**Background**

A regional fire and rescue authority searches for missing people and watches over fires on open ground. Its crews walk in with their equipment. It wants a folding quadcopter with a tilting day and thermal camera that one person can carry, unpack and fly. It will buy by open tender, about 150 aircraft a year.

**Goals**

- Hover for 42 minutes without payload on one battery.
- Lift a payload of 0.68 kg.
- Weigh no more than 1.8 kg with battery and without payload.
- Fold by hand, without tools, into a case bay of 300 x 300 x 150 mm. Antennas and other loose items may travel in the lid.
- Tilt the camera from 10 degrees above the horizon to straight down.
- Let the authority's workshop change a motor or an arm without soldering.
- Cost no more than 8,000 euros each with one battery, with all tooling paid off in the first year.

**Constraints**

- The aircraft uses the lithium-ion pack that the authority already stocks: 73 x 130 x 44 mm, 900 g, 21.6 V, 10 Ah, 60 A at most, with an XT60 plug.
- It takes the authority's payload rail, which is held by four M3 screws on a rectangle of 16 x 60 mm.
- Control and video run on 2.4 GHz to ground stations already in service, which expect two antennas with SMA connectors on the aircraft.
- It works outdoors from -20 to 45 °C. Flights start in dry weather, but it must get home through a short shower.

# The design

**Hover time sets the rotors**

The pack holds 21.6 V x 10 Ah = 216 Wh, so 42 minutes allows 308 W. I budget 290 W. Ideal hover power falls as the rotors grow. Ten-inch propellers (254 mm) are easy to pack, but against 340 mm ones they raise 290 W to about 390 W and cut the flight to 33 minutes. I take bought 340 mm propellers with folding blades. With the motors on a 405 mm square, neighbouring discs are 65 mm apart and clear the body's sides by about 12 mm.

With payload I expect 2.75 kg, or 27 N. I ask for 16 N per rotor at its peak, 64 N in all, which leaves 2.4 times the weight for gusts and climbing. That takes about 0.35 N m at 7,200 rpm. A 4006 motor of 380 rpm per volt gives 0.025 N m per ampere, so it needs 14 A. The motor is rated for 16 A, and each controller channel carries 45 A and is limited to 14. No reducer is needed, and two 4 x 11 x 4 mm ball bearings carry the shaft. Four motors at that peak deliver 1,060 W. The limits hold the pack to 4 x 14 A, plus about 1 A for the electronics: 57 A, just under its 60 A. With so little to spare, the limits' accuracy must be measured before release. The peak also needs 18.9 V of back-EMF, so it fades as the pack empties.

At 7,200 rpm a 5 g blade, its mass centred 77 mm out, pulls 220 N. That is 7 MPa across its eye, and it holds the blade straight without a lock.

**Folding long arms round one pack**

The pack lies flat in a tray 84 mm wide, which makes the body 88 mm wide. Each arm is 193 mm from hinge to motor, and the hinges are only 162 mm apart along the body. Arms at one level would run into each other when folded. So the body has two storeys of 27 mm: the rear arms hinge in the lower hull and the front arms in the upper frame, and the rear arms pass underneath.

Two things follow. The rear motors and hubs reach 100 mm above the ground, and the front forks start at 80 mm, so the rear arms stop 15 degrees short of the body's line. The front legs would hang in the rear arms' way. Hinged legs would add a joint and a lock to each; I let the front legs snap off by hand and travel loose.

Each arm turns on an 8 mm aluminium post between two 5.2 mm plates. Thrust bends the hinge with 16 N x 0.193 m = 3.1 N m. The post's seats are 19.5 mm apart, so each takes 159 N, or about 9 MPa on the shallower one, where the post's chamfered end leaves 2.1 mm to bear. Both plates are bored in one set-up, or the post would bind. A finger cut free in the upper plate drops its hook 1 mm behind a keeper on the arm. I expect it to hold about 3 N m against folding, where the motor's reaction is 0.35 N m. Two O-rings take up the play.

**Stiff arms from a soft plastic**

The price decides the process. The airframe and camera head need 13 plastic shapes besides the tilt axle. At even 5,000 euros a mould, that is 65,000 euros, or 433 on each of the first 150 aircraft. Printed ABS needs no moulds and lets me build forks, bosses and spring fingers into the hull.

ABS is too soft for the arms, though. Even a solid bar of 18.6 x 16 mm has an EI of only 13 N m², which gives 5 N/mm at the motor and, with 0.1 kg there, about 36 Hz. The rotors hover at about 68 Hz. A carbon tube would have to stop short of the post to let the motor wires out, just where bending is greatest. I bond two stock carbon strips, 12 x 1 x 170 mm, under the top and bottom skins instead. At 12.4 mm apart they give 120 N m² and 50 N/mm for the beam, about 110 Hz. At 16 N each strip carries about 250 N, or 21 MPa. The wires run between them.

At the tip, the motor is screwed to a 3 mm aluminium disc, laser-cut, which a split cup grips in a groove. A key in the groove takes the torque.

**Head, heat and wires**

A stabilised gimbal of two or three axes would cost more and add mass that I don't have, so the head only tilts. Its drive is a metal-geared servo of 0.12 N m at stall and 0.04 N m lasting. The head weighs about 51 g; were its centre of mass 10 mm off the axis, it would need 0.005 N m. The servo sits inside the head with its horn fixed in the left cheek. On the right a slit acetal axle, 8 mm with a 5.6 mm bore, carries the head and passes the camera leads. The head's rear corners sweep 30.5 mm from the axis, and the hull's front wall stands 35 mm behind it.

The compute module gives off 4 W. It presses on a milled aluminium sink with a 30 mm fan, and sink, module and autopilot ride together on four rubber grommets. The radio, also 4 W, stands on a sawn extrusion in the open air under the tail. Two antennas screw on to sockets in the black cover above it.

Power runs from the XT60 socket on that cover to a power board, then to a four-channel speed controller under the hull. Plugged XT60 pairs join them, so cover, board and controller unplug from each other. Three 20 AWG wires run through each arm and past its post. Each ends in its own 2 mm bullet plug, slim enough to be drawn through the arm.

Motors, propellers, servo, cameras, compute module, fan, controller, radio, receiver, flow sensor and strips are bought.

**Building it**

The autopilot, power board, compute module and speed controller are coated with acrylic varnish once their soldering is done; contacts, the barometer's port and the face of the module's processor are masked. Inserts, grommets and speed controller go into the hull first, then the autopilot stack, power board and radio. The upper frame closes over them. Gimbal and tail cover follow, then the arms with their posts, the dome, the belly pod and the legs. To change an arm, the workshop takes off the dome or the pod, pulls three plugs and removes one hinge screw and its post.

**What holds and what doesn't**

- Hover, 42 minutes: to be tested. 216 Wh at 290 W is 45 minutes, but only with the pack run flat; 42 minutes uses 94% of it. Cold cells will give less. So that it can't drop on anyone, the autopilot lands it by itself at a set pack voltage. I fix that voltage before release, from discharge tests at -20 and 45 °C at the hover power with and without payload, so that a reserve is left in each. At 290 W, any reserve above 6% leaves less than 42 minutes. Then the airframe must get lighter, or the authority must agree to a shorter flight, which I have yet to ask.
- Payload, 0.68 kg: met on thrust, at 2.4 times the loaded weight with a charged pack. I expect about 430 W and 30 minutes with it, less the landing reserve. Under the pod there are only 41 mm to the ground. The authority must tell me how deep its rail and payload hang; anything deeper needs longer legs.
- Mass, 1.8 kg: missed. Battery 900 g, body 560, arms 412, rotors 144 and head 51 make 2.07 kg with the prints counted solid. Lighter infill in hull and frame will recover some of it. The pack is fixed, and hull, frame and covers hold only about 0.3 kg of plastic in all, so neither infill nor thinner walls can recover the whole 0.27 kg. Either the authority accepts what is left over, or a lighter airframe must be designed before the tender.
- Packed size: met, at about 271 x 265 x 132 mm with front legs and antennas off.
- Folding by hand: no tool is needed; latch and leg forces are to be tested.
- Tilt: met, from 15 degrees up to 90 down. Roll isn't stabilised.
- No soldering for a motor or an arm: met. Spare motors are delivered with their bullet plugs already soldered on.
- Pack, payload rail and SMA antennas: met. The tray is 84 x 134 mm for a pack of 73 x 130, the pod has four M3 inserts at 16 x 60 mm, and the cover has two SMA sockets. Radio range is to be tested.
- -20 to 45 °C: to be tested. I estimate 68 °C at the processor on the hottest day.
- Short shower: to be tested. The tray drains outboard, and the autopilot, power board, compute module and speed controller are coated, because water can still reach them: the belly is open at the fan. The motor bearings have only shields. It isn't rainproof, and a spray test with the rotors turning must follow before release.
- Price: not costed. Parts, printing, assembly and tooling for 150 aircraft must be added up against the 8,000 euros before the tender. Printing without moulds, stock carbon strips and the single tilt servo serve it.

The weakest point is stiffness at the hinges. With the ABS forks and hull included, I estimate the lowest arm mode at 36 to 40 Hz, far below the arm's own. Metal bushes would help, at more mass. The first aircraft gets a tap test and a run through all rotor speeds; if an arm resonates at a speed used in flight, its stiffness or damping must be changed and the run repeated, as stiffer forks alone could move the resonance toward hover speed. The model still has the overweight airframe.

design.py (build123d, millimetres) builds the pieces and their assembly, and ends with product, the parts list, where each made piece names the folder of its shop programs. Its other words: bodies: what moves as one, the first standing still; joins: how the copies of a body hold; joints: a tree, each at 0 in the pose drawn; stops: copies that meet at the end of a range; followers: pushed along until they touch; cables: drawn only; order: each copy with the way it comes from, and how far; show: about six seconds of the product at work; in_place: wound, tied or threaded where it sits; limbs: a latch, tab or flap that bends as part of its piece; yearly: how many are made in a year; spec: the ratings, loads, sizes and flows of such a product; drives: what moves each axis; tools: tool points with their payload; balances: it walks, flies, swims or balances. Part 1 of 3:

FILE: design.py
"""Folding quadcopter with a day and thermal camera on a one-axis gimbal. Nose toward -y, left side toward +x."""

import math

from build123d import *


# Layout
MOTOR_XY = 202.5  # the motors stand on a 405 square
ARM_L, SWEEP = 193, 39  # hinge to motor; angle of an open arm from the x axis
PIVOT_X = MOTOR_XY - ARM_L * math.cos(math.radians(SWEEP))
PIVOT_Y = MOTOR_XY - ARM_L * math.sin(math.radians(SWEEP))
FOLD_FRONT, FOLD_REAR = 123, 114  # with the front legs off, the rear arms pass under the front ones until their motors stand beside the front forks
STOREY = 27  # height of the hull, of the frame and of each fork
KEEL = 53
SEAM = KEEL + STOREY
DECK = SEAM + STOREY
HALF_W, WALL, SKIN = 44, 2, 1.6

# Fasteners
M25_CLEAR, M3_CLEAR, M3_COARSE = 2.9, 3.4, 3.6
M2_INSERT, M25_INSERT, M3_INSERT, INSERT_L, INSERT_HOLE_L = 3, 3.5, 4, 4, 5
M25_SINK, M3_SINK = 5.6, 6.7  # ISO 10642 heads
M2_BOSS, M25_BOSS, M3_BOSS, M3_COUNTERBORE, LEAD_IN = 6.4, 7, 8, 6.6, 0.3
WASHER_D, WASHER_T, SPRING_WASHER_D, SPRING_WASHER_T = 7, 0.5, 6.2, 0.8  # M3

# Forks and their fingers; s runs along the arm, t across it toward the stop wall
FORK_R, FORK_PLATE, FORK_BLEND, FORK_END, FORK_CORNER, FORK_MOUTH = 14, 5.2, 8, 30, 1, 0.8
FRONT_SHOULDER, FRONT_POCKET = [(FORK_END, 14.7), (6.7, 24.8)], [(9.5, 12.5), (21, 13.4), (21, 15.5), (8, 21), (5, 16)]  # the pockets open downward
REAR_SHOULDER, REAR_POCKET = [(FORK_END, 14), (16, 16.3), (12.7, 29.3)], [(9.5, 12.5), (14, 12.5), (11.2, 23.4), (5, 16)]
FINGER_S, FINGER_ROOT, FINGER_TIP = 19.3, 8.7, -13
FINGER_T, FINGER_BLEND, FINGER_CORNER = 2.2, 2, 2
# The upper finger is the arm's lock: a square hook drops 1 deep behind a keeper on the arm, and holds 3 N m, or 33 N across a foot, with no help from the O-rings.
# A thumb under its tip lifts it clear with about 7 N (21 MPa); on opening, the keeper lifts it by the ramp.
LATCH_T, LATCH_HOOK, LATCH_FLAT, LATCH_PLAY, LATCH_GAP = 2, 1.5, 1.2, 0.25, 0.5
LATCH_RELIEF, LATCH_RELIEF_H = 11.8, 3  # the groove that lengthens it into the stop wall
KEEPER_S, KEEPER_TOP = (FINGER_S + 0.5, FORK_END - 0.5), STOREY - LATCH_T - LATCH_GAP
# The lower finger is a detent that the arm itself bends aside, with 9 N and 18 MPa
BARB, BARB_FLAT, BARB_RISE, BARB_PLAY = 0.9, 1, 1.7, 0.25  # the play keeps the thrust off the finger
RAMP_W, RAMP_H, RAMP_S = 2.6, 1.3, 13.5  # 27 degree bevels on the arm, under the fingers
PIN_D, PIN_PLAY, PIN_HEAD, PIN_FLATS, PIN_HEAD_T, PIN_CHAMFER = 8, 0.05, 11, 10, 1.6, 0.5
PIN_WEB = 2.6  # of the upper plate, clamped between the post's end and the whole cone of the screw's head
PIN_L = STOREY - PIN_WEB - PIN_HEAD_T  # from under the head
PIN_MOUTH, PIN_THREAD, PIN_DRILL = 3.6, 8, 11
RING_BORE, RING_CORD, RING_GROOVE = 15, 2, (2.6, 1.3)  # O-rings, squeezed 20%, take out the play and steady a folded arm; width and depth of their grooves
WIRE_WINDOW, WIRE_WINDOW_H = (70, 79.5), 13.2  # for the motor's wires

# Arms
ARM_W, ARM_H, ARM_CHAMFER = 18.6, 16, 2
ARM_Z = (STOREY - ARM_H) / 2
ROOT_R, ROOT_LIP, ROOT_SLOT, ROOT_BOSS = 12.7, 4, 9.4, 13  # leaves 4.7 beside the boss, for the motor's plugs to pass one by one
DUCT = [(6.6, 2.1), (6.6, 9), (1.8, 13.8)]  # half of the gabled wire duct in the root
BEAM_HOLLOW = [(5.9, 1.8), (7.5, 4.4), (7.5, 10.6), (3.9, 14.2)]  # half of the beam's inside at the leg's seat and the neck
NECK_S = 161
BEAM_CELL = [DUCT[0], (8, 3.5), (8, 12.5), (6.2, 14.3)]  # half of its inside between root, seat and neck, where the walls only carry shear
SEAT_FRAME, SEAT_LEDGE = 20, 1.2  # at the leg's seat: length of the thick walls, which also guide the spars; width of the ledges under its hooks
# Two carbon spars carry the arm's bending from the hinge post to the cup. They are sanded, and bonded under its skins with toughened epoxy
SPAR_L, SPAR_W, SPAR_T, SPAR_S, SPAR_GLUE = 170, 12, 1, 5, 0.2  # stock strip; where it stops in the root; the bond line
SPAR_Z = (RING_GROOVE[1] + SPAR_T / 2, ARM_H - RING_GROOVE[1] - SPAR_T / 2)  # flush with the floors of the O-rings' grooves, which vent the glue and are wiped clean
CUP_R, CUP_H, CUP_BORE, CUP_GAP = 23, 15.2, 17.5, 0.6
EAR_T, EAR_TIP, EAR_SEAT, EAR_Z, EAR_ROUND = 24, 28.4, 4.2, 7.7, 4
MOUNT_R, MOUNT_Z, MOUNT_T, MOUNT_KEY, MOUNT_BORE, MOUNT_VENT = 19.5, 6, 3, 5, 15, 6
MOUNT_PLAY = 0.25  # in the height of the groove, which grips the rim
MOTOR_PCD = 25  # motor base: four M3 on a 25 circle

# Legs; their square hooks lock on the arm, and one comes off once a thumb has spread a jaw, with about 20 N
LEG_S, LEG_W, LEG_JAW, LEG_PLAY, LEG_BARB, LEG_LIFT = 91, 14.6, 2.8, 0.1, 0.8, 0.1
LEG_STEM, LEG_FOOT, LEG_YOKE, LEG_TAPER, LEG_HOLE, LEG_RELIEF = 7.8, 4.6, 6, 21, 7.6, 3.3
LEG_TOE, LEG_SHOULDER, LEG_WAIST = 3.4, 8, 30  # radii
FRONT_HOLES, REAR_HOLES = (6, 11.3, 10.3), (4, 10, 9.3)  # count, lowest, pitch

# Motors, from the mounting face up
BELL_R, BELL_Z, BELL_SEAM, BELL_RIM, BELL_SEAT, SPOKES = 22.2, 7, 15.5, 17.6, 23.3, 6
STATOR_R, STATOR_Z, STACK, SLOTS = 20, 9.4, 6, 18
BASE_R, BASE_T, BASE_TUBE, SHAFT_D = 17, 5.5, 7.2, 4
BEARING_D, BEARING_W, BEARING_Z = 11, 4, (1.2, 13.4)  # 694

# Propellers, bought complete and balanced; the seat is two M3 at 12 round a 4 pilot
BLADE_PIVOT, HUB_SCREW, HUB_W, HUB_BASE, HUB_H = 16, 6, 10, 2.2, 7
HUB_BLOCK, HUB_EDGE, HUB_BORE = (20.4, 16), 1, 4.05
LINK_T, LINK_SLOT, LINK_EDGE, PIVOT_D, PIVOT_HEAD = 2.6, 6, 0.6, 4, 5.6
EYE_R, EYE_D, EYE_T, ROOT_HEEL, ROOT_L = 5.5, 4.1, 4.4, 9.3, 16  # at 7,200 rpm a blade pulls 220 N, 7 MPa across the eye
BLADE_Z = (HUB_BASE + HUB_H) / 2
BLADE_FOLD = 92
# Blade sections: distance from the pivot, leading edge (across, up), trailing edge (across, up), thickness
BLADE = [(8, -5.1, 0, 5.1, -0.4, 2.6), (13.3, -5.7, 0.7, 6, -1.2, 3), (18.7, -6.6, 1.2, 8.9, -3.6, 3), (24, -7.1, 1.3, 13.2, -6.3, 2.8), (29.3, -7.3, 1.2, 17.6, -8.2, 2.6),
         (47, -7.1, 0.7, 16.3, -7, 2.3), (73, -6.7, -0.1, 14, -5.7, 1.9), (113, -6.2, -1.3, 10.8, -4.6, 1.5), (149, -5, -2.3, 8, -4.4, 1.1), (154, -2.6, -2.7, 7.4, -4.4, 0.9)]
AEROFOIL = [(0.03, 0.45), (0.12, 0.8), (0.33, 1), (0.68, 0.64), (1, 0)]  # share of the chord, share of the thickness
BLADE_EDGE, BLADE_CAMBER, BLADE_CORNER = 0.3, 0.04, 4

# Hull
HULL_FRONT, HULL_REAR, TAIL_HALF, TAIL_END, HULL_CORNER = -77, 112, 33.3, 129, 6.5
FLOOR = KEEL + WALL
LOW_BOSS = 4.4  # from the keel, for the inserts that are set from below
BILGE_W, BILGE_H, BILGE_END = 2.7, 6.7, 56
LOBE_X, LOBE_Y, LOBE_D, LOBE_Z, LOBE_EDGE = 25.3, -85.3, 13.4, 57.5, 2.5
LOBE_HOLLOW = [(4.6, 61), (4.6, 72.4), (0, 77)]  # half of its gabled section
LEAD_SLOT, LEAD_SLOT_Z = (-35, -28), (58, 72)  # passes the camera leads with their plugs on
PEG_X, PEG_D, PEG_H = 27.6, 3, 2.5
FRAME_SCREWS = [(side * 37, y) for y in (-52.5, 22.5, 61) for side in (1, -1)]
CARD_SLIT = (22, 2.8)  # tall enough for a microSD card whatever the print scatters
VENTS, VENT_PITCH, VENT_W, TAIL_VENT_L, POD_VENT_L = 7, 5, 2.2, 12, 20
BULKHEAD_Y, BULKHEAD_TOP = (85.5, 89), 70.4  # carries the rear arms' moment across the hull
BULKHEAD_WINDOW, SHELF_T = (17, 9.4), 2.4  # the window passes the speed controller's XT60
POD_HATCH, LEAD_HATCH, PLUG_HATCH = ((-27, 27), (14.5, 44.5)), ((-9, 9), (42, 72)), ((24, 37.6), (66, 76))  # openings in the floor

# Frame and dome
NOSE = [(41.7, -104.4), (40.8, -113.3), (38, -116), (22.7, -131.3), (0, -131.3)]
JAW = [(-132, 101.4), (-128.7, 101.4), (-116, 88), (-105.3, SEAM)]  # underside of the nose: y, z
NOSE_CORNER, NOSE_POCKET, NOSE_FLOOR, ROOF_POCKET = 3, ((26.3, 36.6), (-110, -80)), 86, ((-15, 15), (-126, -89))
NOSE_WELL = (-104, -89)  # where those pockets go on down to the floor
TRAY_HALF, TRAY_FRONT, TRAY_REAR, TRAY_KNEE = HALF_W - WALL, -57, 77, 40  # takes a 6S2P pack of 21700 cells, 73 x 130
# The tray drains outboard: by a scupper in each front corner, and by a gutter and spout on each side of a kerb, which the radio bay's skirt laps by 4
FRAME_END, KERB_FRONT, KERB_HALF, KERB_T, KERB_TOP, SKIRT = HULL_REAR - 2, 79.4, 39.6, 1.2, 88, 84
SCUPPER_Y, SCUPPER_H, SPOUT_Y, SPOUT_DROP = (TRAY_FRONT, -51), 2.4, (102, 107), 1
HATCH_AT, HATCH_D, HATCH_LIP, HATCH_LIP_T = (-21.5, -22), 32, 2, 1.2  # over the gimbal's three plugs, shut by a blind grommet
RECESS_HALF, ROOF = 24.3, 101.4
DOME_SCREWS = [(side * 30.4, -116.5) for side in (1, -1)]
DOME_HALF, DOME_SEAT, DOME_FALL, DOME_EDGE, BLISTER_BLEND = 40.9, 113, 8.7, 2, 3
DOME_CREST = [(-136, 115.7), (-116, 122.7), (-97, 125.5), (-76, 125.5), (-55, 122.9)]  # y, z on the centre line
BLISTER_Z, BLISTER = 113.3, [(-123.3, 0), (-120.7, 9.3), (-113.3, 15.7), (-101.3, 18.1), (-84, 16), (-62, 7)]  # y, radius
LIGHT_AT, LIGHT_D, LIGHT_L = (-11.3, -116.7), 4, 9

# Belly pod and radio bay
POD_Y, POD_HALF, POD_H, POD_LEAN, POD_CORNER = (0, 83), 40.7, 12, 3, 9
POD_SCREWS = [(side * x, y) for x, y in ((30, 8), (19, 74.5)) for side in (1, -1)]
CARGO_Y, CARGO_BOSS = (7.5, 67.5), 5.6
CARGO_SCREWS = [(side * 8, y) for y in CARGO_Y for side in (1, -1)]
BAY_TOP = [(TRAY_REAR - 1, 96), (104, 93.3), (TAIL_END + 1, 84)]  # y, z on its curved top
BAY_SCREWS, BAY_SEAT = [(side * 33, 98) for side in (1, -1)], 86
AERIAL_AT, AERIAL_LEAN, AERIAL_SPLAY, AERIAL_L, AERIAL_FOOT = (25.6, 120.8, 87.4), 6.5, 3.5, 118, 4
SMA_D, SMA_PITCH, SMA_HOLE, SMA_FLATS, SMA_FLANGE, SMA_L = 6.35, 0.706, 6.5, 8, 1.6, 8  # SMA bulkhead, 1/4-36
SMA_RECESS, SMA_BOSS = 12, 14.4  # room for a nut driver

# Gimbal and camera head; the head's sizes run from the tilt axis
TILT_Y, TILT_Z, TILT_RANGE = -112, 63.3, [-15, 90]
HEAD_W, HEAD_H, HEAD_HALF, HEAD_CORNER = 30.6, 53.4, 16, 4.7
FACE_W, FACE_TOP, LENS_D, DAY_Z, THERMAL_Z = 21.4, 17.3, 16, 6.7, -16
CHEEK_X, CHEEK_W, CHEEK_DROP = (19.3, 24), 12.8, 8
FOOT_X, FOOT_T, FOOT_SCREWS = 16, 6, (0, 18)
SERVO_X, SERVO_T, SERVO_Z, SERVO_COLLAR = (-3.6, 12.6), 8.4, (-5, 16), 7
HORN_HUB, HORN_W, HORN_L, HORN_T = 7.6, 5, 14, 2
AXLE_D, AXLE_PLAY, AXLE_BORE, AXLE_COLLAR, LEAD_SLIT = 8, 0.1, 5.6, 10.4, 2.5  # finished leads are laid in through the slits of axle and cheek
HEAD_SCREWS, HEAD_SEAT, HEAD_PILOT = [(11.6, -14), (-11.6, -14), (-10.4, 21)], 4.5, 5.6
HEAD_POCKETS = [((-13, -4), (-5.5, 13)), ((-1.6, 10.6), (-3, 14)), ((-6, 12), (18.4, 23.6))]  # lighten the back, and balance the head; across and up
DAY_SIZE, DAY_DEPTH, THERMAL_SIZE, THERMAL_DEPTH = (20, 17), (-9, -5.6), (17, 17), (-7.5, 6)  # each camera's body, its front and its back
FOAM_W, FOAM_T, FOAM_GAP = 12, 2, 1.4

# Battery, on its pads and under its strap
PACK_W, PACK_Y, PACK_H, CELLS, CELL_PITCH = 73, 10, 43.6, 6, 21.4
PAD_T, PAD_SIZE, PAD_CORNER, PADS = 2, (24, 14), 4, [(side * 17, y) for y in (-46, 54) for side in (1, -1)]
PACK_Z = SEAM + WALL + PAD_T
STRAP_Y, STRAP_W, STRAP_T, STRAP_SLOT = 12.7, 20, 1.3, (94, 96.8)
XT60_AT, XT60, XT60_PITCH, XT60_SHEATH = (0, 101), (15.6, 8.1, 16), 7.2, (18, 10.6)  # XT60 panel socket; the plug's sheath roofs its collar
XT60_TOP, XT60_LAND, XT60_FLANGE, XT60_SPAN = 99.5, 97, (88, 91), 25
XT60_SCREWS = [(XT60_AT[0] + side * XT60_SPAN / 2, XT60_AT[1]) for side in (1, -1)]
# Two more XT60 pairs lie on the bulkhead, under the radio bay: into the power board on the left, out of it on the right
PAIR_X, PAIR_Y, PAIR_Z, PAIR_GRIP = 20, 94, BULKHEAD_TOP + XT60[1] / 2, 8.5  # the middle of the face where the halves meet
TIE_Y, TIE_W, TIE_T, TIE_HEAD = 91.5, 2.5, 1, (4.6, 4.4, 3.5)

# Electronics; the two boards have their own origins
BOARD_T, PILOT_Y, POWER_Y = 1.6, -3.5, -4
STACK_Y, MODULE_SIZE, MODULE_T, MODULE_GAP = -24, (40, 55), 1.2, 3  # the gap of a DF40HC(3.0) socket
MODULE_HOLES = [(x, y) for x in (16.5, -16.5) for y in (24, -24)]  # compute module: M2.5 at 33 x 48
# Sink, module and autopilot ride on four grommets, at about 260 Hz: above the rotors' 64 to 240 Hz, and far above the arms' first mode
DAMPER_BORE, DAMPER_HOLE, DAMPER_D, DAMPER_PANEL, DAMPER_LIP = 4, 6, 9, 1.5, 1.5
SHOULDER_L, SHOULDER_HEAD, SHOULDER_NECK, SHOULDER_THREAD = 4, (7, 3), (2.2, 1.5), 7  # the shoulder seats on the sink, with the lips squeezed 17%
DAMPER_WELL, DAMPER_BOSS, RIB_W = 11, 15, 6
WEB_Y, WEB_TOP, WEB_WINDOW = (11.4, 13.6), 69, ((18, 31), (60.4, 66.2))  # its windows pass the front motors' sockets
SINK_Y, SINK_Z, SINK_SIZE, SINK_T, SINK_POST, SINK_POST_D = PILOT_Y + STACK_Y, 61.4, (40, 74), 1.8, 5.2, 5.6
RIB_TOP = SINK_Z - (SHOULDER_L - DAMPER_PANEL) / 2
SINK_BAR, DAMPERS = 30, [(x, y) for x in (14, -14) for y in (33.5, -33.5)]
SINK_WINDOW, FINS, FIN_T, FIN_PITCH, FIN_H, FIN_L = (34, 46), 7, 1.2, 4.8, 11, 37
SINK_CORNER, NOTCH_HALF, NOTCH_Y, NOTCH_R, CHIP, CHIP_H = 3, 9.5, 21, 5.5, 15, 2.4
GAP_PAD, GAP_PAD_T = 16, 1.25  # squeezed to 1 under the processor
# The fan draws air in at both ends of the fins and blows it down: at half its 7 m3/h the processor stands 23 K over the air at 4 W
FAN_SIZE, FAN_T, FAN_PITCH, FAN_HOLE, FAN_BORE, FAN_HUB, FAN_STRUT, FAN_BLADES, FAN_WIRE = 30, 10, 24, 3.2, 27.6, 16, (3.4, 1.8), 7, 1
FAN_Z, FAN_SCREWS, FAN_POST, FAN_THREAD, FAN_DRILL = SINK_Z - FIN_H - FAN_T, [(side * FAN_PITCH / 2,) * 2 for side in (1, -1)], 9, 7, 9
MODULE_Z = SINK_Z + SINK_POST
PILOT_Z = MODULE_Z + MODULE_T + MODULE_GAP
CARD_X, CARD_Y = 40.6, -10.5
PORT_X, PORT_Y, PORT_WING = -40.6, {"module": 2.5, "processor": 15}, (-3.5, 21)  # two USB-C service ports, behind a window in the right side
USB_SHELL, USB_MOUTH, USB_CAP, USB_WINDOW = (8.9, 3.2, 7.3), (8.3, 2.5, 6.2), (12, 6.5, 3.4), (12.8, 7.2)  # the window takes a USB-C plug's 12.35 x 6.5 grip
PILOT_OUTLINE = [(-21, -62.5), (21, -62.5), (21, CARD_Y - 9.5), (CARD_X, CARD_Y - 9.5), (CARD_X, CARD_Y + 9.5), (21, CARD_Y + 9.5), (21, 9), (23, 13), (23, 23), (-23, 23),
                 (-26, PORT_WING[1]), (PORT_X, PORT_WING[1]), (PORT_X, PORT_WING[0]), (-21, PORT_WING[0])]
PORT_Z = PILOT_Z + BOARD_T + USB_SHELL[1] / 2
PILOT_HOLES = [(x, STACK_Y + y) for x, y in MODULE_HOLES]
POWER_Z = 62.4
POWER_OUTLINE = [(-20, 40), (20, 40), (20, 58), (27.6, 58), (27.6, 71), (20, 71), (20, 88), (-20, 88)]
POWER_HOLES = [(x, y) for x in (15, -15) for y in (55.5, 84)]
POWER_PADS, INLET_PADS, PAD_HOLE = [(3.6, 56.5), (-3.6, 56.5)], [(15.9, 64.5), (23.1, 64.5)], 3  # plus, minus
BOARD_CORNER, BOARD_HOLE = 1.5, 2.7
ESC_Y, ESC_SIZE, ESC_PITCH, GROMMET_F = 30.8, (40, 42), 30.5, 1.2  # speed controller: 30.5 square
ESC_Z = KEEL - GROMMET_F - BOARD_T
ESC_HOLES = [(x * ESC_PITCH / 2, ESC_Y + y * ESC_PITCH / 2) for x in (1, -1) for y in (1, -1)]
MR30, MR30_PITCH, MR30_ENTRY = (12.2, 5.3, 10), 3.5, 6  # three-pole motor sockets: the front pair under the dome, the rear pair in the pod
BULLET_D, BULLET_SLEEVE = 2, (3.2, 6)  # each motor wire ends in a plug of its own, slim enough for the arm's wire way
FRONT_PLUG, REAR_PLUG = (14, HULL_FRONT + WALL + MR30[1] / 2, SEAM - 1), (31, 54, KEEL - MR30[1] / 2)
FLOW_AT, FLOW_Z, FLOW_PITCH, FLOW_WINDOW = (32.5, -22), 57.4, 20, (8, 12)
FLOW_SCREWS = [(FLOW_AT[0], FLOW_AT[1] + side * FLOW_PITCH / 2) for side in (1, -1)]
GNSS_Y, GNSS_Z, GNSS_SIZE, GNSS_SCREWS = -100, 111, (31, 40), [(11.5, -116), (-11.5, -84)]
RADIO_Y, RADIO_SIZE, RADIO_SCREWS = 110, (47, 28, 8), [(x, y) for x in (20, -20) for y in (10.5, -10.5)]
# The radio stands on its own sink, whose fins hang in the open air under the tail: 95 cm2, 35 K over still air at 4 W
COOLER, COOLER_FINS, COOLER_FIN, COOLER_PITCH, COOLER_SCREWS = (64, 34, 2.5), 10, (1, 10), 5, [(x, y) for x in (28.2, -28.2) for y in (9, -9)]
# Board sockets: series, pins, the middle of the body, the way that its mouth faces (None: up)
PILOT_SOCKETS = {"day": ("SH", 10, (-18, -28), 180), "thermal": ("SH", 4, (-18, -16.5), 180), "servo": ("SH", 3, (-18, -8.5), 180),
                 "radio": ("SH", 6, (-17.5, 20), 90), "supply": ("GH", 8, (-5, 20), 90), "flow": ("SH", 4, (7, 20), 90), "esc": ("SH", 6, (17, 20), 90),
                 "gnss": ("SH", 6, (0, -59), None), "fan": ("SH", 2, (18, -57), 0)}
POWER_SOCKET = ("GH", 8, (-8, 43), -90)
SOCKET_SERIES = {"SH": (1, 3, 2.9), "GH": (1.25, 4.5, 4.25)}  # JST: pitch, width beyond the pins, height
SOCKET_DEPTH, PLUG_OUT = 4.2, 1.5

CUT = Mode.SUBTRACT
LOW = (Align.CENTER, Align.CENTER, Align.MIN)


def block(x, y, z, mode=Mode.ADD, corner=0):
    """A box between the given limits, with its upright edges rounded."""
    with BuildSketch(Plane.XY.offset(min(z))) as plan:
        with Locations((sum(x) / 2, sum(y) / 2)):
            size = abs(x[1] - x[0]), abs(y[1] - y[0])
            RectangleRounded(*size, corner) if corner else Rectangle(*size)
    extrude(plan.sketch, abs(z[1] - z[0]), mode=mode)


def rounds(points, d, span, mode=Mode.ADD, plane=Plane.XY):
    """Bosses or holes at points of a plane, between two heights above it."""
    with BuildSketch(plane.offset(min(span))) as plan:
        with Locations(*points):
            Circle(d / 2)
    extrude(plan.sketch, abs(span[1] - span[0]), dir=plane.z_dir, mode=mode)


def prism(points, span, mode=Mode.ADD, plane=Plane.XY, corner=0):
    """A polygon on a plane, drawn out between two heights above it."""
    with BuildSketch(plane.offset(min(span))) as plan:
        Polygon(*points, align=None)
        if corner:
            fillet(plan.vertices(), corner)
    extrude(plan.sketch, abs(span[1] - span[0]), dir=plane.z_dir, mode=mode)


def turned(points, mode=Mode.ADD, at=Location()):
    """A profile of radii and heights, revolved about z."""
    with BuildSketch(Plane.XZ) as profile:
        Polygon(*points, align=None)
    revolve(profile.sketch.moved(at), Axis.Z.located(at), mode=mode)


def countersinks(points, z, head, clear, depth, way=-1):
    """Countersunk holes that enter at height z and run down (-1) or up (1)."""
    for x, y in points:
        turned([(0, 0), (head / 2, 0), (clear / 2, way * (head - clear) / 2), (clear / 2, way * depth), (0, way * depth)], CUT, Pos(x, y, z))


def seats(points, z, d, depth=INSERT_HOLE_L, way=-1):
    """Holes with a lead-in, for inserts and pins."""
    countersinks(points, z, d + 2 * LEAD_IN, d, depth, way)


def about(size, middle=0):
    return middle - size / 2, middle + size / 2


def both_sides(half):
    return half + [(-x, y) for x, y in reversed(half) if x]


def shifted(points, dy):
    return [(x, y + dy) for x, y in points]


def polar(r, angle):
    return r * math.cos(math.radians(angle)), r * math.sin(math.radians(angle))


# ---------------------------------------------------------------- airframe
HINGE = Plane(Location((PIVOT_X, PIVOT_Y, 0), SWEEP))
HINGE_ACROSS = Plane(HINGE.origin, x_dir=HINGE.y_dir, z_dir=HINGE.x_dir)
PIVOT = [(PIVOT_X, PIVOT_Y)]
FORE_AND_AFT = Rot(0, 0, 90)


def lengthwise(shape):
    """Hull and frame have their own x toward the tail, along the printer's bed."""
    with BuildPart() as part:
        add(FORE_AND_AFT.inverse() * shape)
    return part.part


def fork_block(shoulder):
    """The rear left fork before its gap is cut: knuckle, stop wall and fingers."""
    kerf = FINGER_S - FORK_R
    blend = HALF_W + FORK_BLEND, PIVOT_Y - FORK_R - FORK_BLEND
    with BuildPart() as fork:
        with BuildSketch(HINGE) as plan:
            Polygon((0, 0), (FINGER_S, 0), (FINGER_S, FINGER_TIP), (FORK_END, FINGER_TIP), *shoulder, (-5, 11), align=None)
            fillet(plan.vertices().filter_by(lambda v: v.Y > FINGER_TIP / 2), FORK_CORNER)
            fillet(plan.vertices().group_by(Axis.Y)[0], FINGER_CORNER)
        extrude(amount=STOREY)
        with BuildSketch(HINGE):
            SlotArc(Edge.make_line((FORK_R + kerf / 2, FINGER_ROOT - kerf / 2), (FORK_R + kerf / 2, FINGER_TIP)), kerf)
        extrude(amount=STOREY, mode=CUT)
        block((HALF_W - 1, blend[0]), (blend[1], PIVOT_Y), (0, STOREY))
        rounds([blend], 2 * FORK_BLEND, (0, STOREY), CUT)
        rounds(PIVOT, 2 * FORK_R + 0.1, (0, STOREY))
    return fork.part


def fork_gap(fold, pocket):
    """The room that the arm sweeps between its two stops, with the lead-in, the latch and the detent, the pin's seats, the wire window and the shoulder's pocket."""
    gap, side, reach = (FORK_PLATE, STOREY - FORK_PLATE), ARM_W / 2, FORK_END + 2
    folded = [tuple(Vector(s, -side).rotate(Axis.Z, -fold))[:2] for s in (reach, 0)]
    sweep, pin = [(0, side), (reach, side), (reach, -reach), *folded], Pos(PIVOT_X, PIVOT_Y, 0)
    flank = lambda z: RAMP_W - side - (z + BARB_PLAY - ARM_Z) * RAMP_W / RAMP_H  # the barb faces the arm's bevel
    crest, heel = ARM_Z + BARB, FORK_PLATE - 0.2
    barb = [(flank(heel) + 1, 0), (flank(heel), heel), (flank(crest), crest), (flank(crest) - BARB_FLAT, crest), (FINGER_TIP, crest - BARB_RISE), (FINGER_TIP, 0)]
    face, under = -side - LATCH_PLAY, STOREY - LATCH_T
    hook = [(face, STOREY), (face, under - LATCH_HOOK), (face - LATCH_FLAT, under - LATCH_HOOK), (FINGER_TIP, under), (FINGER_TIP, STOREY)]
    with BuildPart() as mouth:
        turned([(FORK_R - 1.5, gap[0]), (FORK_R + 0.5, gap[0] - FORK_MOUTH), (FORK_R + 0.5, gap[1] + FORK_MOUTH), (FORK_R - 1.5, gap[1])], at=pin)
        prism([(0, 0), (reach, 0), (reach, -reach), *folded[:1]], (0, STOREY), Mode.INTERSECT, HINGE)
    with BuildPart() as room:
        prism(sweep, gap, plane=HINGE)
        rounds(PIVOT, 2 * ROOT_R + 0.6, gap)
        add(mouth.part)
        with BuildSketch(HINGE_ACROSS.offset((FORK_R + FINGER_S) / 2)) as between:
            with Locations((side, FINGER_T)):
                Rectangle(side - FINGER_TIP + 1, under - FINGER_T, align=(Align.MAX, Align.MIN))
            fillet(between.vertices().group_by(Axis.X)[-1].sort_by(Axis.Y)[0], FINGER_BLEND)
            with Locations((0, under - LATCH_RELIEF_H / 2)):
                SlotOverall(2 * LATCH_RELIEF, LATCH_RELIEF_H)
        extrude(between.sketch, reach - (FORK_R + FINGER_S) / 2, dir=HINGE.x_dir)
        for profile in (barb, hook):
            prism(profile, (FINGER_S, FORK_END), CUT, HINGE_ACROSS)
        block((HALF_W - 9, HALF_W - 0.2), WIRE_WINDOW, about(WIRE_WINDOW_H, STOREY / 2))
        prism(pocket, (0, STOREY - FINGER_T), plane=HINGE, corner=FORK_CORNER)
        rounds(PIVOT, PIN_D, (0, STOREY - PIN_WEB))
        rounds(PIVOT, M3_CLEAR, (0, STOREY))
        turned([(0, 0), (M3_SINK / 2, 0), (0, -M3_SINK / 2)], at=Pos(0, 0, STOREY) * pin)
        with BuildSketch(HINGE):  # keeps the post from turning
            RegularPolygon(PIN_FLATS / 2 + 0.2, 6, major_radius=False)
        extrude(amount=PIN_HEAD_T)
    return room.part


def fork_pair(shape, z, front=False):
    left = Pos(0, 0, z) * (shape.mirror(Plane.XZ) if front else shape)
    return [left, left.mirror(Plane.YZ)]


def hull_plan(inset):
    half, rear, tail = HALF_W - inset, HULL_REAR - 2 * inset, TAIL_HALF - inset
    with BuildSketch() as plan:
        Polygon(*both_sides([(half, HULL_FRONT + inset), (half, rear), (tail, rear + 4), (tail, TAIL_END - inset)]), align=None)
        ends = plan.vertices().group_by(Axis.Y)
        fillet(ends[0] + ends[-1], HULL_CORNER - inset)
    return plan.sketch


def make_lower_hull():
    plan, room = hull_plan(0), hull_plan(WALL)
    power_holes, cooler_screws, dampers = shifted(POWER_HOLES, POWER_Y), shifted(COOLER_SCREWS, RADIO_Y), shifted(DAMPERS, SINK_Y)
    with BuildPart() as hollow:
        extrude(Pos(0, 0, FLOOR) * room, STOREY, dir=(0, 0, 1))
        prism(both_sides([(HALF_W - 4.2, FLOOR), (HALF_W, FLOOR + 10), (HALF_W, DECK)]), about(300), Mode.INTERSECT, Plane.XZ)
        rounds([(side * PIVOT_X, PIVOT_Y) for side in (1, -1)], 2 * (FORK_R + 1), (KEEL, DECK), CUT)
        block(about(2 * HALF_W), BULKHEAD_Y, (FLOOR, BULKHEAD_TOP), CUT)
        block(about(BULKHEAD_WINDOW[0]), BULKHEAD_Y, (FLOOR, FLOOR + BULKHEAD_WINDOW[1]))
        for side in (1, -1):
            block(about(XT60[0], side * PAIR_X), (BULKHEAD_Y[1], PAIR_Y), (BULKHEAD_TOP - SHELF_T, BULKHEAD_TOP), CUT)
            prism([(side * LOBE_X + x, z) for x, z in both_sides(LOBE_HOLLOW)], (-HULL_FRONT - WALL, 3 - LOBE_Y), plane=Plane.XZ)
        # a rib in front and a web behind, from wall to wall, carry the cups of the autopilot's grommets
        block(about(2 * HALF_W), about(RIB_W, dampers[1][1]), (FLOOR, RIB_TOP), CUT)
        block(about(2 * HALF_W), WEB_Y, (FLOOR, WEB_TOP), CUT)
        for side in (1, -1):
            block([side * x for x in WEB_WINDOW[0]], WEB_Y, WEB_WINDOW[1])
        rounds(dampers, DAMPER_BOSS, (FLOOR, RIB_TOP), CUT)
    with BuildPart() as lobe:
        block(about(LOBE_D), (LOBE_Y - LOBE_D / 2, HULL_FRONT + 8), (LOBE_Z, SEAM), corner=LOBE_D / 2 - 0.5)
        chamfer(lobe.faces().sort_by(Axis.Z)[0].edges(), LOBE_EDGE)
    with BuildPart() as hull:
        extrude(Pos(0, 0, KEEL) * plan, STOREY, dir=(0, 0, 1))
        # the bilge chamfer runs out ahead of the rear forks
        for side in (1, -1):
            for y, size in ((HULL_FRONT - 1, 1), (-13, 1), (BILGE_END, 0.05)):
                with BuildSketch(Plane.XZ.offset(-y)):
                    Polygon((side * (HALF_W - BILGE_W * size), KEEL), (side * HALF_W, KEEL + BILGE_H * size), (side * (HALF_W + 1), KEEL - 1), align=None)
            loft(ruled=True, mode=CUT)
        prism([(HULL_FRONT, KEEL + 2.4), (HULL_FRONT, KEEL), (HULL_FRONT + 1.6, KEEL)], about(2 * HALF_W), CUT, Plane.YZ)
        # chin lobes behind the gimbal cheeks, with the pegs that locate the frame
        for side in (1, -1):
            add(Pos(side * LOBE_X, 0, 0) * lobe.part)
            turned([(0, 0), (PEG_D / 2, 0), (PEG_D / 2, PEG_H - 0.5), (PEG_D / 2 - 0.5, PEG_H), (0, PEG_H)], at=Pos(side * PEG_X, LOBE_Y, SEAM))
        add(fork_pair(fork_block(REAR_SHOULDER), KEEL))
        add(hollow.part, mode=CUT)
        add(fork_pair(fork_gap(FOLD_REAR, REAR_POCKET), KEEL), mode=CUT)
        # bosses
        for x, y in FRAME_SCREWS + BAY_SCREWS:
            side, inner = math.copysign(1, x), abs(x) - M3_BOSS / 2
            prism([(side * u, z) for u, z in ((inner, SEAM), (inner, SEAM - 6), (HALF_W - 1, SEAM - 5 + inner - HALF_W), (HALF_W - 1, SEAM))], about(M3_BOSS, -y), plane=Plane.XZ)
        rounds(power_holes, M25_BOSS, (FLOOR, POWER_Z))
        rounds(FLOW_SCREWS, M2_BOSS, (FLOOR, FLOW_Z))
        rounds(POD_SCREWS + cooler_screws, M3_BOSS, (FLOOR, KEEL + LOW_BOSS))
        seats(FRAME_SCREWS + BAY_SCREWS, SEAM, M3_INSERT)
        seats(power_holes, POWER_Z, M25_INSERT, INSERT_HOLE_L + 0.4)
        seats(FLOW_SCREWS, FLOW_Z, M2_INSERT)
        # openings in the floor for the sink, the pod, the motor plugs, the flow sensor and the radio
        block(about(SINK_WINDOW[0]), about(SINK_WINDOW[1], SINK_Y), (KEEL, FLOOR), CUT, 1)
        block(*POD_HATCH, (KEEL, FLOOR), CUT, 3)
        block(*LEAD_HATCH, (KEEL, FLOOR), CUT, 2)
        for side in (1, -1):
            block([side * x for x in PLUG_HATCH[0]], PLUG_HATCH[1], (KEEL, FLOOR), CUT, 1)
        block(about(FLOW_WINDOW[0], FLOW_AT[0]), about(FLOW_WINDOW[1], FLOW_AT[1]), (KEEL, FLOOR), CUT, 1)
        block(about(RADIO_SIZE[0] + 1), about(RADIO_SIZE[1] + 1, RADIO_Y), (KEEL, FLOOR), CUT, 1.5)
        # the speed controller hangs from four lugs, so that it lies open when the pod is off
        for x, y in ESC_HOLES:
            block(about(M25_BOSS, x), about(M25_BOSS, y), (KEEL, KEEL + LOW_BOSS), corner=3)
        seats(ESC_HOLES, KEEL, M25_INSERT, LOW_BOSS, 1)
        seats(POD_SCREWS + cooler_screws, KEEL, M3_INSERT, LOW_BOSS, 1)
        seats(dampers, KEEL, DAMPER_WELL, RIB_TOP - DAMPER_PANEL - KEEL, 1)
        rounds(dampers, DAMPER_HOLE, (KEEL, RIB_TOP), CUT)
        with BuildSketch(Plane.YZ.offset(-HALF_W)):  # window of the service ports
            with Locations(*[(PILOT_Y + y, PORT_Z) for y in PORT_Y.values()]):
                Rectangle(*USB_WINDOW)
        extrude(amount=WALL + 0.5, mode=CUT)
        # card slit in the left side; camera leads past the right lobe
        block((HALF_W - 3, HALF_W), about(CARD_SLIT[0], PILOT_Y + CARD_Y), about(CARD_SLIT[1], PILOT_Z + BOARD_T + 1), CUT)
        block(LEAD_SLOT, (LOBE_Y - LOBE_D, HULL_FRONT + WALL), LEAD_SLOT_Z, CUT)
        with BuildSketch(Plane.XZ.offset(-TAIL_END)):  # air leaves by the tail
            with Locations((0, (FLOOR + SEAM) / 2)):
                with GridLocations(VENT_PITCH, 0, VENTS, 1):
                    SlotOverall(TAIL_VENT_L, VENT_W, rotation=90)
        extrude(amount=WALL, mode=CUT)
    return lengthwise(hull.part)


def make_upper_frame():
    with BuildPart() as frame:
        with BuildSketch(Plane.XY.offset(SEAM)) as plan:
            Polygon(*both_sides([(HALF_W, FRAME_END), (HALF_W, -PIVOT_Y - 18), *NOSE[:-1]]), align=None)
            fillet(plan.vertices().filter_by(lambda v: v.Y < NOSE[0][1] - 1), NOSE_CORNER)
        extrude(amount=STOREY, dir=(0, 0, 1))
        add(fork_pair(fork_block(FRONT_SHOULDER), SEAM, front=True))
        prism([(TRAY_KNEE, DECK), (FRAME_END, SEAM + 0.8), (FRAME_END, DECK)], about(2 * HALF_W), CUT, Plane.YZ)
        prism([*JAW, (JAW[0][0], SEAM)], about(2 * HALF_W - 3.4), CUT, Plane.YZ)
        # battery tray, open at the tail
        block(about(2 * TRAY_HALF), (TRAY_FRONT, HULL_REAR), (SEAM + WALL, DECK), CUT)
        # kerb round the opening under the radio bay, a dam at the end of each gutter, spouts and scuppers
        block(about(2 * KERB_HALF), (KERB_FRONT, SPOUT_Y[1]), (SEAM, KERB_TOP))
        block(about(2 * (TRAY_HALF - 1)), (SPOUT_Y[1], FRAME_END), (SEAM, SKIRT - 0.4))
        block(about(2 * (KERB_HALF - KERB_T)), (KERB_FRONT + KERB_T, HULL_REAR), (SEAM, DECK), CUT)
        for side in (1, -1):
            block((side * KERB_HALF, side * HALF_W), SPOUT_Y, (SEAM + WALL - SPOUT_DROP, DECK), CUT)
        block(about(2 * HALF_W), SCUPPER_Y, (SEAM + WALL, SEAM + WALL + SCUPPER_H), CUT)
        block(about(2 * HALF_W), about(STRAP_W + 1, STRAP_Y), STRAP_SLOT, CUT)
        rounds([HATCH_AT], HATCH_D, (SEAM, DECK), CUT)
        countersinks(FRAME_SCREWS, SEAM + WALL, M3_SINK, M3_COARSE, WALL)
        # gimbal recess, pockets beside it, and the wire bay behind it
        block(about(2 * RECESS_HALF), (JAW[0][0], HULL_FRONT - WALL), (SEAM, ROOF), CUT)
        block(about(2 * TRAY_HALF - 9), (HULL_FRONT, TRAY_FRONT - WALL), (SEAM, DECK), CUT, 2)
        for side in (1, -1):
            block([side * x for x in NOSE_POCKET[0]], NOSE_POCKET[1], (NOSE_FLOOR, DECK), CUT, 2)
            block([side * x for x in NOSE_POCKET[0]], NOSE_WELL, (SEAM + WALL, DECK), CUT, 2)
        block(*ROOF_POCKET, (ROOF + WALL, DECK), CUT, 2)
        add(fork_pair(fork_gap(FOLD_FRONT, FRONT_POCKET), SEAM, front=True), mode=CUT)
        seats([(side * PEG_X, LOBE_Y) for side in (1, -1)], SEAM, PEG_D + 0.7, PEG_H + 0.6, 1)
        # ribs that locate the dome, posts for the receiver, holes for the gimbal
        for side in (1, -1):
            block((side * (DOME_HALF - SKIN - 2.2), side * (DOME_HALF - SKIN - 0.2)), (-100, -84), (DECK, DECK + 2))
        rounds(GNSS_SCREWS, M2_BOSS, (ROOF + WALL, GNSS_Z))
        seats(GNSS_SCREWS, GNSS_Z, M2_INSERT, INSERT_HOLE_L + 0.4)
        seats(DOME_SCREWS, DECK, M3_INSERT)
        rounds(gimbal_screws(), M3_CLEAR, (ROOF, DECK), CUT)
    return lengthwise(frame.part)


def gimbal_screws():
    return [(side * (FOOT_X + CHEEK_X[1]) / 2, TILT_Y + y) for side in (1, -1) for y in FOOT_SCREWS]


def dome_skin(inset):
    """The dome as one solid: its plan under an arched crown, with the blister over the satellite antenna."""
    reach = HALF_W + 2
    with BuildPart() as crown:
        for y, z in DOME_CREST:
            with BuildSketch(Plane.XZ.offset(-y)):
                with BuildLine():
                    edge = z - inset - DOME_FALL * (reach / (DOME_HALF - 2)) ** 2
                    ThreePointArc((-reach, edge), (0, z - inset), (reach, edge))
                    Polyline((reach, edge), (reach, SEAM), (-reach, SEAM), (-reach, edge))
                make_face()
        loft()
    with BuildPart() as skin:
        with BuildSketch(Plane.XY.offset(DECK - inset)) as plan:
            Polygon(*both_sides([(DOME_HALF, TRAY_FRONT), (DOME_HALF, NOSE[0][1]), *NOSE[1:-1]]), align=None)
            fillet(plan.vertices(), NOSE_CORNER)
            if inset:
                offset(amount=-inset, mode=Mode.REPLACE)
        extrude(amount=STOREY, dir=(0, 0, 1))
        add(crown.part, mode=Mode.INTERSECT)
        if not inset:
            fillet(skin.faces().filter_by(GeomType.BSPLINE)[0].edges(), DOME_EDGE)
        with BuildSketch(Plane.XY.offset(BLISTER_Z - inset)):
            with BuildLine():
                Spline(*[(r, y) for y, r in BLISTER], tangents=[(1, 0), (-0.45, 1)], tangent_scalars=[1, 1])
                Polyline((BLISTER[-1][1], BLISTER[-1][0]), (0, BLISTER[-1][0]), (0, BLISTER[0][0]))
            make_face()
        revolve(axis=Axis((0, 0, BLISTER_Z - inset), (0, 1, 0)))
        if not inset:
            fillet(skin.edges(Select.NEW).filter_by(lambda e: e.bounding_box().min.Z > BLISTER_Z), BLISTER_BLEND)
        split(bisect_by=Plane.XY.offset(DECK - inset))
    return skin.part


def make_nose_dome():
    outside, inside = dome_skin(0), dome_skin(SKIN)
    with BuildPart() as room:
        add(inside)
        rounds(DOME_SCREWS, M3_COUNTERBORE + 3, (SEAM, DECK + STOREY), CUT)
        rounds([LIGHT_AT], LIGHT_D + 3, (GNSS_Z + 6, DECK + STOREY), CUT)
    with BuildPart() as dome:
        add(outside)
        add(room.part, mode=CUT)
        rounds(DOME_SCREWS, M3_COARSE, (DECK, DOME_SEAT), CUT)
        rounds(DOME_SCREWS, M3_COUNTERBORE, (DOME_SEAT, DECK + STOREY), CUT)
        rounds([LIGHT_AT], LIGHT_D + 0.1, (DECK, DECK + STOREY), CUT)
    return dome.part

def make_belly_pod():
    bottom, length = KEEL - POD_H, POD_Y[1] - POD_Y[0]
    with BuildPart() as pod:
        for inset, mode in ((0, Mode.ADD), (SKIN, CUT)):
            for z, lean in ((bottom + inset, POD_LEAN * (1 - inset / POD_H)), (KEEL, 0)):
                with BuildSketch(Plane.XY.offset(z)):
                    with Locations((0, sum(POD_Y) / 2)):
                        RectangleRounded(2 * (POD_HALF - lean - inset), length - 2 * (lean + inset), POD_CORNER - inset)
            loft(mode=mode)
        # bosses, the two bars that lead the cargo's weight to them, and vents
        rounds(POD_SCREWS, M3_BOSS, (bottom + 1, KEEL))
        for (x, _), y in zip(POD_SCREWS[::2], CARGO_Y):
            block(about(2 * x + 2), about(M3_BOSS, y), (bottom + 1, bottom + CARGO_BOSS - 1.2))
        rounds(CARGO_SCREWS, M3_BOSS - 0.4, (bottom + 1, bottom + CARGO_BOSS))
        seats(CARGO_SCREWS, bottom, M3_INSERT, CARGO_BOSS, 1)
        countersinks(POD_SCREWS, bottom, M3_SINK, M3_COARSE, POD_H, 1)
        with BuildSketch(Plane.XY.offset(bottom)):
            with Locations((0, sum(CARGO_Y) / 2)):
                with GridLocations(VENT_PITCH, POD_VENT_L + 4, VENTS, 2):
                    SlotOverall(POD_VENT_L, VENT_W, rotation=90)
        extrude(amount=SKIN, mode=CUT)
    return pod.part


def aerial_place(side):
    return Pos(side * AERIAL_AT[0], *AERIAL_AT[1:]) * Rot(-AERIAL_LEAN, side * AERIAL_SPLAY, 0)


def bay_skin(inset):
    half, front = TRAY_HALF - 0.3, TRAY_REAR + 0.3
    with BuildPart() as skin:
        with BuildSketch(Plane.XY.offset(SEAM - inset)) as plan:
            Polygon(*both_sides([(half, front), (half, HULL_REAR - 3), (TAIL_HALF, HULL_REAR + 5), (TAIL_HALF, TAIL_END)]), align=None)
            fillet(plan.vertices().group_by(Axis.Y)[0], 3)
            fillet(plan.vertices().filter_by(lambda v: v.Y > front + 5), HULL_CORNER)
            if inset:
                offset(amount=-inset, mode=Mode.REPLACE)
        extrude(amount=STOREY, dir=(0, 0, 1))
        with BuildSketch(Plane.YZ):
            with BuildLine():
                top = ThreePointArc(*[(y, z - inset) for y, z in BAY_TOP])
                Polyline(top @ 1, (TAIL_END + 1, KEEL), (TRAY_REAR - 1, KEEL), top @ 0)
            make_face()
        extrude(amount=HALF_W, both=True, mode=Mode.INTERSECT)
        if not inset:
            fillet(skin.edges().filter_by(lambda e: e.bounding_box().min.Z > SEAM + 1), DOME_EDGE)
    return skin.part


def make_radio_bay():
    outside, inside = bay_skin(0), bay_skin(SKIN)
    x, y = XT60_AT
    with BuildPart() as room:
        add(inside)
        block(about(2 * HALF_W), (TRAY_REAR, FRAME_END + 0.3), (KEEL, SKIRT))
        rounds(BAY_SCREWS, M3_COUNTERBORE + 3, (KEEL, DECK), CUT)
        for side in (1, -1):
            rounds([(0, 0)], SMA_BOSS, (-WALL - SMA_FLANGE, 6), CUT, Plane(aerial_place(side)))
    with BuildPart() as bay:
        add(outside)
        add(room.part, mode=CUT)
        for side in (1, -1):
            seat = Plane(aerial_place(side))
            rounds([(0, 0)], SMA_RECESS - 0.6, (-WALL, 0), plane=seat)
            rounds([(0, 0)], SMA_RECESS, (0, 8), CUT, seat)
            rounds([(0, 0)], SMA_HOLE, (-WALL, 0), CUT, seat)
            with BuildSketch(seat.offset(-WALL)):  # keeps the socket from turning
                RegularPolygon(SMA_FLATS / 2 + 0.2, 6, major_radius=False, rotation=30)
            extrude(amount=-6, mode=CUT)
        # the battery socket stands in a collar, so that the whole plug is free to grip and rain runs past it
        block(about(XT60_SPAN + 7, x), about(XT60_SHEATH[1] + 2, y), (XT60_FLANGE[1], XT60_LAND), corner=4)
        block(about(XT60_SHEATH[0] + 1, x), about(XT60_SHEATH[1] + 1, y), (XT60_LAND, XT60_TOP - 0.3), corner=2)
        block(about(XT60[0] + 0.5, x), about(XT60[1] + 0.5, y), (SEAM, DECK), CUT, 1)
        rounds(XT60_SCREWS, M25_CLEAR, (SEAM, DECK), CUT)
        rounds(BAY_SCREWS, M3_COARSE, (SEAM, BAY_SEAT), CUT)
        rounds(BAY_SCREWS, M3_COUNTERBORE, (BAY_SEAT, DECK), CUT)
    return bay.part


# ---------------------------------------------------------------- arms and legs
EARS = [(side * EAR_T, EAR_Z) for side in (1, -1)]


def cup_seat():
    """Bore and screw holes of the cup, and the groove that grips the motor mount, with a key left standing in it."""
    with BuildPart() as seat:
        rounds([(0, 0)], 2 * MOUNT_R, (MOUNT_Z, MOUNT_Z + MOUNT_T + MOUNT_PLAY))
        block((0, CUP_R), about(MOUNT_KEY - 0.3), (0, ARM_H), CUT)
        rounds([(0, 0)], 2 * CUP_BORE, (0, ARM_H))
        rounds(EARS, M3_CLEAR, about(2 * EAR_SEAT), plane=Plane.YZ)
        rounds([(0, 0)], 2 * CUP_R + 0.4, (CUP_H, ARM_H))
        turned([(0, 0), (CUP_R - 2.4, 0), (CUP_R - 2.4, 1.2), (CUP_BORE - 0.1, 4.4), (0, 4.4)])
    return seat.part


def half_cup(way):
    """The half of the cup toward the hinge (-1) or away from it (1), with its two ears."""
    with BuildPart() as cup:
        prism(both_sides([(EAR_SEAT, -EAR_TIP), (14.7, -17.3), (14.7, 17.3), (EAR_SEAT, EAR_TIP)]), (0, CUP_H), corner=EAR_ROUND / 2)
        prism(both_sides([(CUP_R - 0.5, 0), (EAR_TIP, EAR_Z - 2.2), (EAR_TIP, EAR_Z + 2.2), (CUP_R - 0.5, CUP_H)]), about(60), Mode.INTERSECT, Plane.YZ, EAR_ROUND)
        rounds([(0, 0)], 2 * CUP_R, (0, CUP_H))
        block((way * CUP_GAP / 2, way * 40), about(80), (0, CUP_H), Mode.INTERSECT)
    return cup.part


def make_arm():
    side, tip, seat_w = ARM_W / 2, Pos(ARM_L, 0, 0), LEG_W + 0.4
    section = lambda half, w=ARM_CHAMFER, h=ARM_CHAMFER: both_sides([(half - w, 0), (half, h), (half, ARM_H - h), (half - w, ARM_H)])
    stations = ([(FORK_END + 2, 0), (LEG_S - 12, 0), (LEG_S - seat_w / 2, 1.2)], [(LEG_S + seat_w / 2, 1.2), (LEG_S + 12, 0), (NECK_S, 0), (NECK_S + 3, 1.2)],
                [(NECK_S + 3, 1.2), (NECK_S + 11, 3), (NECK_S + 19, 8.8)])
    cup, seat, groove = half_cup(-1), cup_seat(), (RING_BORE / 2, RING_BORE / 2 + RING_GROOVE[0])
    with BuildPart() as way:
        # wire way: a slot round the boss of the pin, the duct, and a mouth in the cup
        with BuildSketch(Plane.XZ):
            with Locations((ROOT_SLOT, ARM_H / 2)):
                SlotOverall(3 * ROOT_R, ARM_H - 2 * ROOT_LIP, align=(Align.MAX, Align.CENTER))
        extrude(amount=ROOT_R + 1, both=True)
        prism([(s, t) for t, s in both_sides([(7, 0), (DUCT[0][0], ROOT_SLOT), (DUCT[0][0] - 2, FINGER_S + 2)])], (ROOT_LIP, ARM_H - ROOT_LIP))
        rounds([(0, 0)], ROOT_BOSS, (0, ARM_H), CUT)
        prism(both_sides(DUCT), (FINGER_S, NECK_S + 6), plane=Plane.YZ)
        prism(both_sides(BEAM_HOLLOW), (FORK_END + 4, NECK_S + 9), plane=Plane.YZ)
        for cell in ((FORK_END + 4, LEG_S - SEAT_FRAME / 2), (LEG_S + SEAT_FRAME / 2, NECK_S + 3)):
            prism(both_sides(BEAM_CELL), cell, plane=Plane.YZ)
        block((NECK_S + 4, ARM_L), about(9), (MOUNT_Z + MOUNT_T - 0.6, DUCT[2][1]))
    with BuildPart() as slots:
        # the spars slide in from the open cup; the upper slot runs out through the cup's rim under the bell, where its spar roofs the wires
        rounds([(ARM_L, 0)], 2 * CUP_R + 0.4, (SPAR_Z[1], ARM_H))
        block((SPAR_S, ARM_L), about(SPAR_W + 2 * SPAR_GLUE), (0, ARM_H), Mode.INTERSECT)
        for z in SPAR_Z:
            block((SPAR_S, ARM_L), about(SPAR_W + 2 * SPAR_GLUE), about(SPAR_T + 2 * SPAR_GLUE, z))
    with BuildPart() as arm:
        rounds([(0, 0)], 2 * ROOT_R, (0, ARM_H))
        chamfer(arm.edges().filter_by(GeomType.CIRCLE), 0.6)
        block((0, RAMP_S), about(ARM_W), (0.6, ARM_H - 0.6))
        prism(section(side, RAMP_W, RAMP_H), (0, FORK_END + 2), plane=Plane.YZ)
        # the leg's seat: steep bevels below spread its jaws, ledges above take their hooks
        prism(section(side, h=2 * ARM_CHAMFER)[:2] + [(side, ARM_H - ARM_CHAMFER), (side - SEAT_LEDGE, ARM_H - ARM_CHAMFER), (side - SEAT_LEDGE, ARM_H), (0, ARM_H), (0, 0)], about(seat_w, LEG_S), plane=Plane.YZ)
        mirror(about=Plane.XZ)
        # the beam swells beside that seat and flares into the cup
        for run in stations:
            for s, swell in run:
                with BuildSketch(Plane.YZ.offset(s)):
                    Polygon(*section(side + swell), align=None)
            loft(ruled=run is not stations[-1])
        block(KEEPER_S, about(ARM_W), (ARM_H / 2, KEEPER_TOP - ARM_Z))
        add(tip * cup)
        add(tip * seat, mode=CUT)
        with BuildSketch(Plane.YZ.offset(ARM_L - EAR_SEAT)):
            with Locations(*EARS):
                RegularPolygon(2.9, 6, major_radius=False, rotation=30)
        extrude(amount=-12, mode=CUT)
        add(way.part, mode=CUT)
        add(slots.part, mode=CUT)
        for z, inward in ((0, 1), (ARM_H, -1)):
            turned([(groove[0], z), (groove[1], z), (groove[1], z + inward * RING_GROOVE[1]), (groove[0], z + inward * RING_GROOVE[1])], CUT)
        seats([(0, 0)], 0, PIN_D, ARM_H, 1)
    return arm.part


def make_arm_spar():
    """Pultruded strip, with its fibres along x and its ends dressed."""
    with BuildPart() as spar:
        block((0, SPAR_L), about(SPAR_W), about(SPAR_T))
        chamfer(spar.edges().filter_by(Axis.Y), LEAD_IN)
    return spar.part


def make_motor_clamp():
    cup, seat = half_cup(1), cup_seat()
    with BuildPart() as clamp:
        add(cup)
        add(seat, mode=CUT)
        rounds(EARS, WASHER_D + 0.4, (EAR_SEAT, CUP_R), CUT, Plane.YZ)
    return clamp.part


MOTOR_SCREWS = [polar(MOTOR_PCD / 2, 45 + 90 * k) for k in range(4)]
MOUNT_VENTS = [polar(MOTOR_PCD / 2, 90 * k) for k in range(1, 4)]
KEY_ROOT = CUP_BORE - 0.5


def make_motor_mount():
    with BuildPart() as mount:
        rounds([(0, 0)], 2 * MOUNT_R, (0, MOUNT_T))
        block((KEY_ROOT, MOUNT_R), about(MOUNT_KEY), (0, MOUNT_T), CUT)
        rounds([(0, 0)], MOUNT_BORE, (0, MOUNT_T), CUT)
        rounds(MOTOR_SCREWS, M3_CLEAR, (0, MOUNT_T), CUT)
        rounds(MOUNT_VENTS, MOUNT_VENT, (0, MOUNT_T), CUT)
    return mount.part


def make_hinge_post():
    """Its head lies in a hexagon pocket of the lower plate, and its end in a blind seat of the upper one; its length sets the fork's gap."""
    r, thread, drill = (PIN_D - PIN_PLAY) / 2, 3 / 2, 2.5 / 2
    with BuildPart() as post:
        with BuildSketch():
            RegularPolygon(PIN_FLATS / 2, 6, major_radius=False)
            Circle(PIN_HEAD / 2, mode=Mode.INTERSECT)
        extrude(amount=-PIN_HEAD_T)
        turned([(0, 0), (r, 0), (r, PIN_L - PIN_CHAMFER), (r - PIN_CHAMFER, PIN_L), (0, PIN_L)])
        countersinks([(0, 0)], PIN_L, PIN_MOUTH, 2 * thread, PIN_THREAD)
        turned([(0, 0), (drill, 0), (drill, 0.75 - PIN_DRILL), (0, -PIN_DRILL)], CUT, Pos(0, 0, PIN_L))
    return post.part


def make_hinge_ring():
    with BuildPart() as part:
        Torus((RING_BORE + RING_CORD) / 2, RING_CORD / 2)
    return part.part


def leg(height, holes):
    """A leg that snaps onto the arm from below; the arm's underside is z = 0."""
    jaw, knee, hook = ARM_W / 2 + LEG_PLAY, ARM_H - ARM_CHAMFER + LEG_LIFT, ARM_W / 2 - LEG_BARB
    half = [(LEG_FOOT / 2, -height), (LEG_STEM / 2, -LEG_TAPER), (jaw + LEG_JAW, -LEG_YOKE), (jaw + LEG_JAW, ARM_H - 0.6), (jaw + LEG_JAW - 1, ARM_H + 0.6), (jaw, ARM_H + 0.6),
            (hook, knee + 0.7), (hook, knee), (jaw, knee), (jaw, -LEG_RELIEF), (jaw - 1.2, -LEG_RELIEF), (jaw - 1.2, 0)]
    count, lowest, pitch = holes
    with BuildPart() as part:
        with BuildSketch(Plane.YZ) as profile:
            Polygon(*both_sides(half), align=None)
            for z, r in ((-LEG_TAPER, LEG_WAIST), (-LEG_YOKE, LEG_SHOULDER)):
                fillet(profile.vertices().filter_by_position(Axis.Y, z - 0.1, z + 0.1), r)
        extrude(amount=LEG_W / 2, both=True)
        fillet(part.edges().filter_by(Axis.Y).group_by(Axis.Z)[0], LEG_TOE)
        rounds([(0, lowest + k * pitch - height) for k in range(count)], LEG_HOLE, about(2 * ARM_W), CUT, Plane.XZ)
    return part.part


def make_front_leg():
    return leg(SEAM + ARM_Z, FRONT_HOLES)


def make_rear_leg():
    return leg(KEEL + ARM_Z, REAR_HOLES)


# ---------------------------------------------------------------- motors and propellers
def make_motor_base():
    with BuildPart() as base:
        top, bore = BEARING_Z[1] + BEARING_W, BEARING_D / 2
        turned([(bore, 0), (BASE_R, 0), (BASE_R, BASE_T), (BASE_TUBE, BASE_T), (BASE_TUBE, top), (bore, top), (bore, BEARING_Z[1]), (bore - 0.8, BEARING_Z[1]),
                (bore - 0.8, BEARING_Z[0] + BEARING_W), (bore, BEARING_Z[0] + BEARING_W)])
        rounds(MOTOR_SCREWS, 3, (0, BASE_T), CUT)
    return base.part


def make_motor_bearing():
    with BuildPart() as bearing:
        Cylinder(BEARING_D / 2, BEARING_W, align=LOW)
        Hole(SHAFT_D / 2)
    return bearing.part


def make_motor_stator():
    """The laminated stator with its eighteen coils."""
    with BuildPart() as coil:
        prism([(9.2, -1.3), (STATOR_R - 1.4, -2.7), (STATOR_R - 1.4, 2.7), (9.2, 1.3)], (STATOR_Z - 2, STATOR_Z + STACK + 2.4))
        chamfer(coil.faces().sort_by(Axis.Z)[-1].edges(), 0.8)
    with BuildPart() as stator:
        with BuildSketch(Plane.XY.offset(STATOR_Z)):
            Circle(STATOR_R)
            Circle(STATOR_R - 1.6, mode=CUT)
            Circle(9.6)
            Circle(BASE_TUBE, mode=CUT)
        extrude(amount=STACK)
        with PolarLocations(0, SLOTS):
            add(coil.part)
    return stator.part


HUB_SCREWS = [(HUB_SCREW, 0), (-HUB_SCREW, 0)]
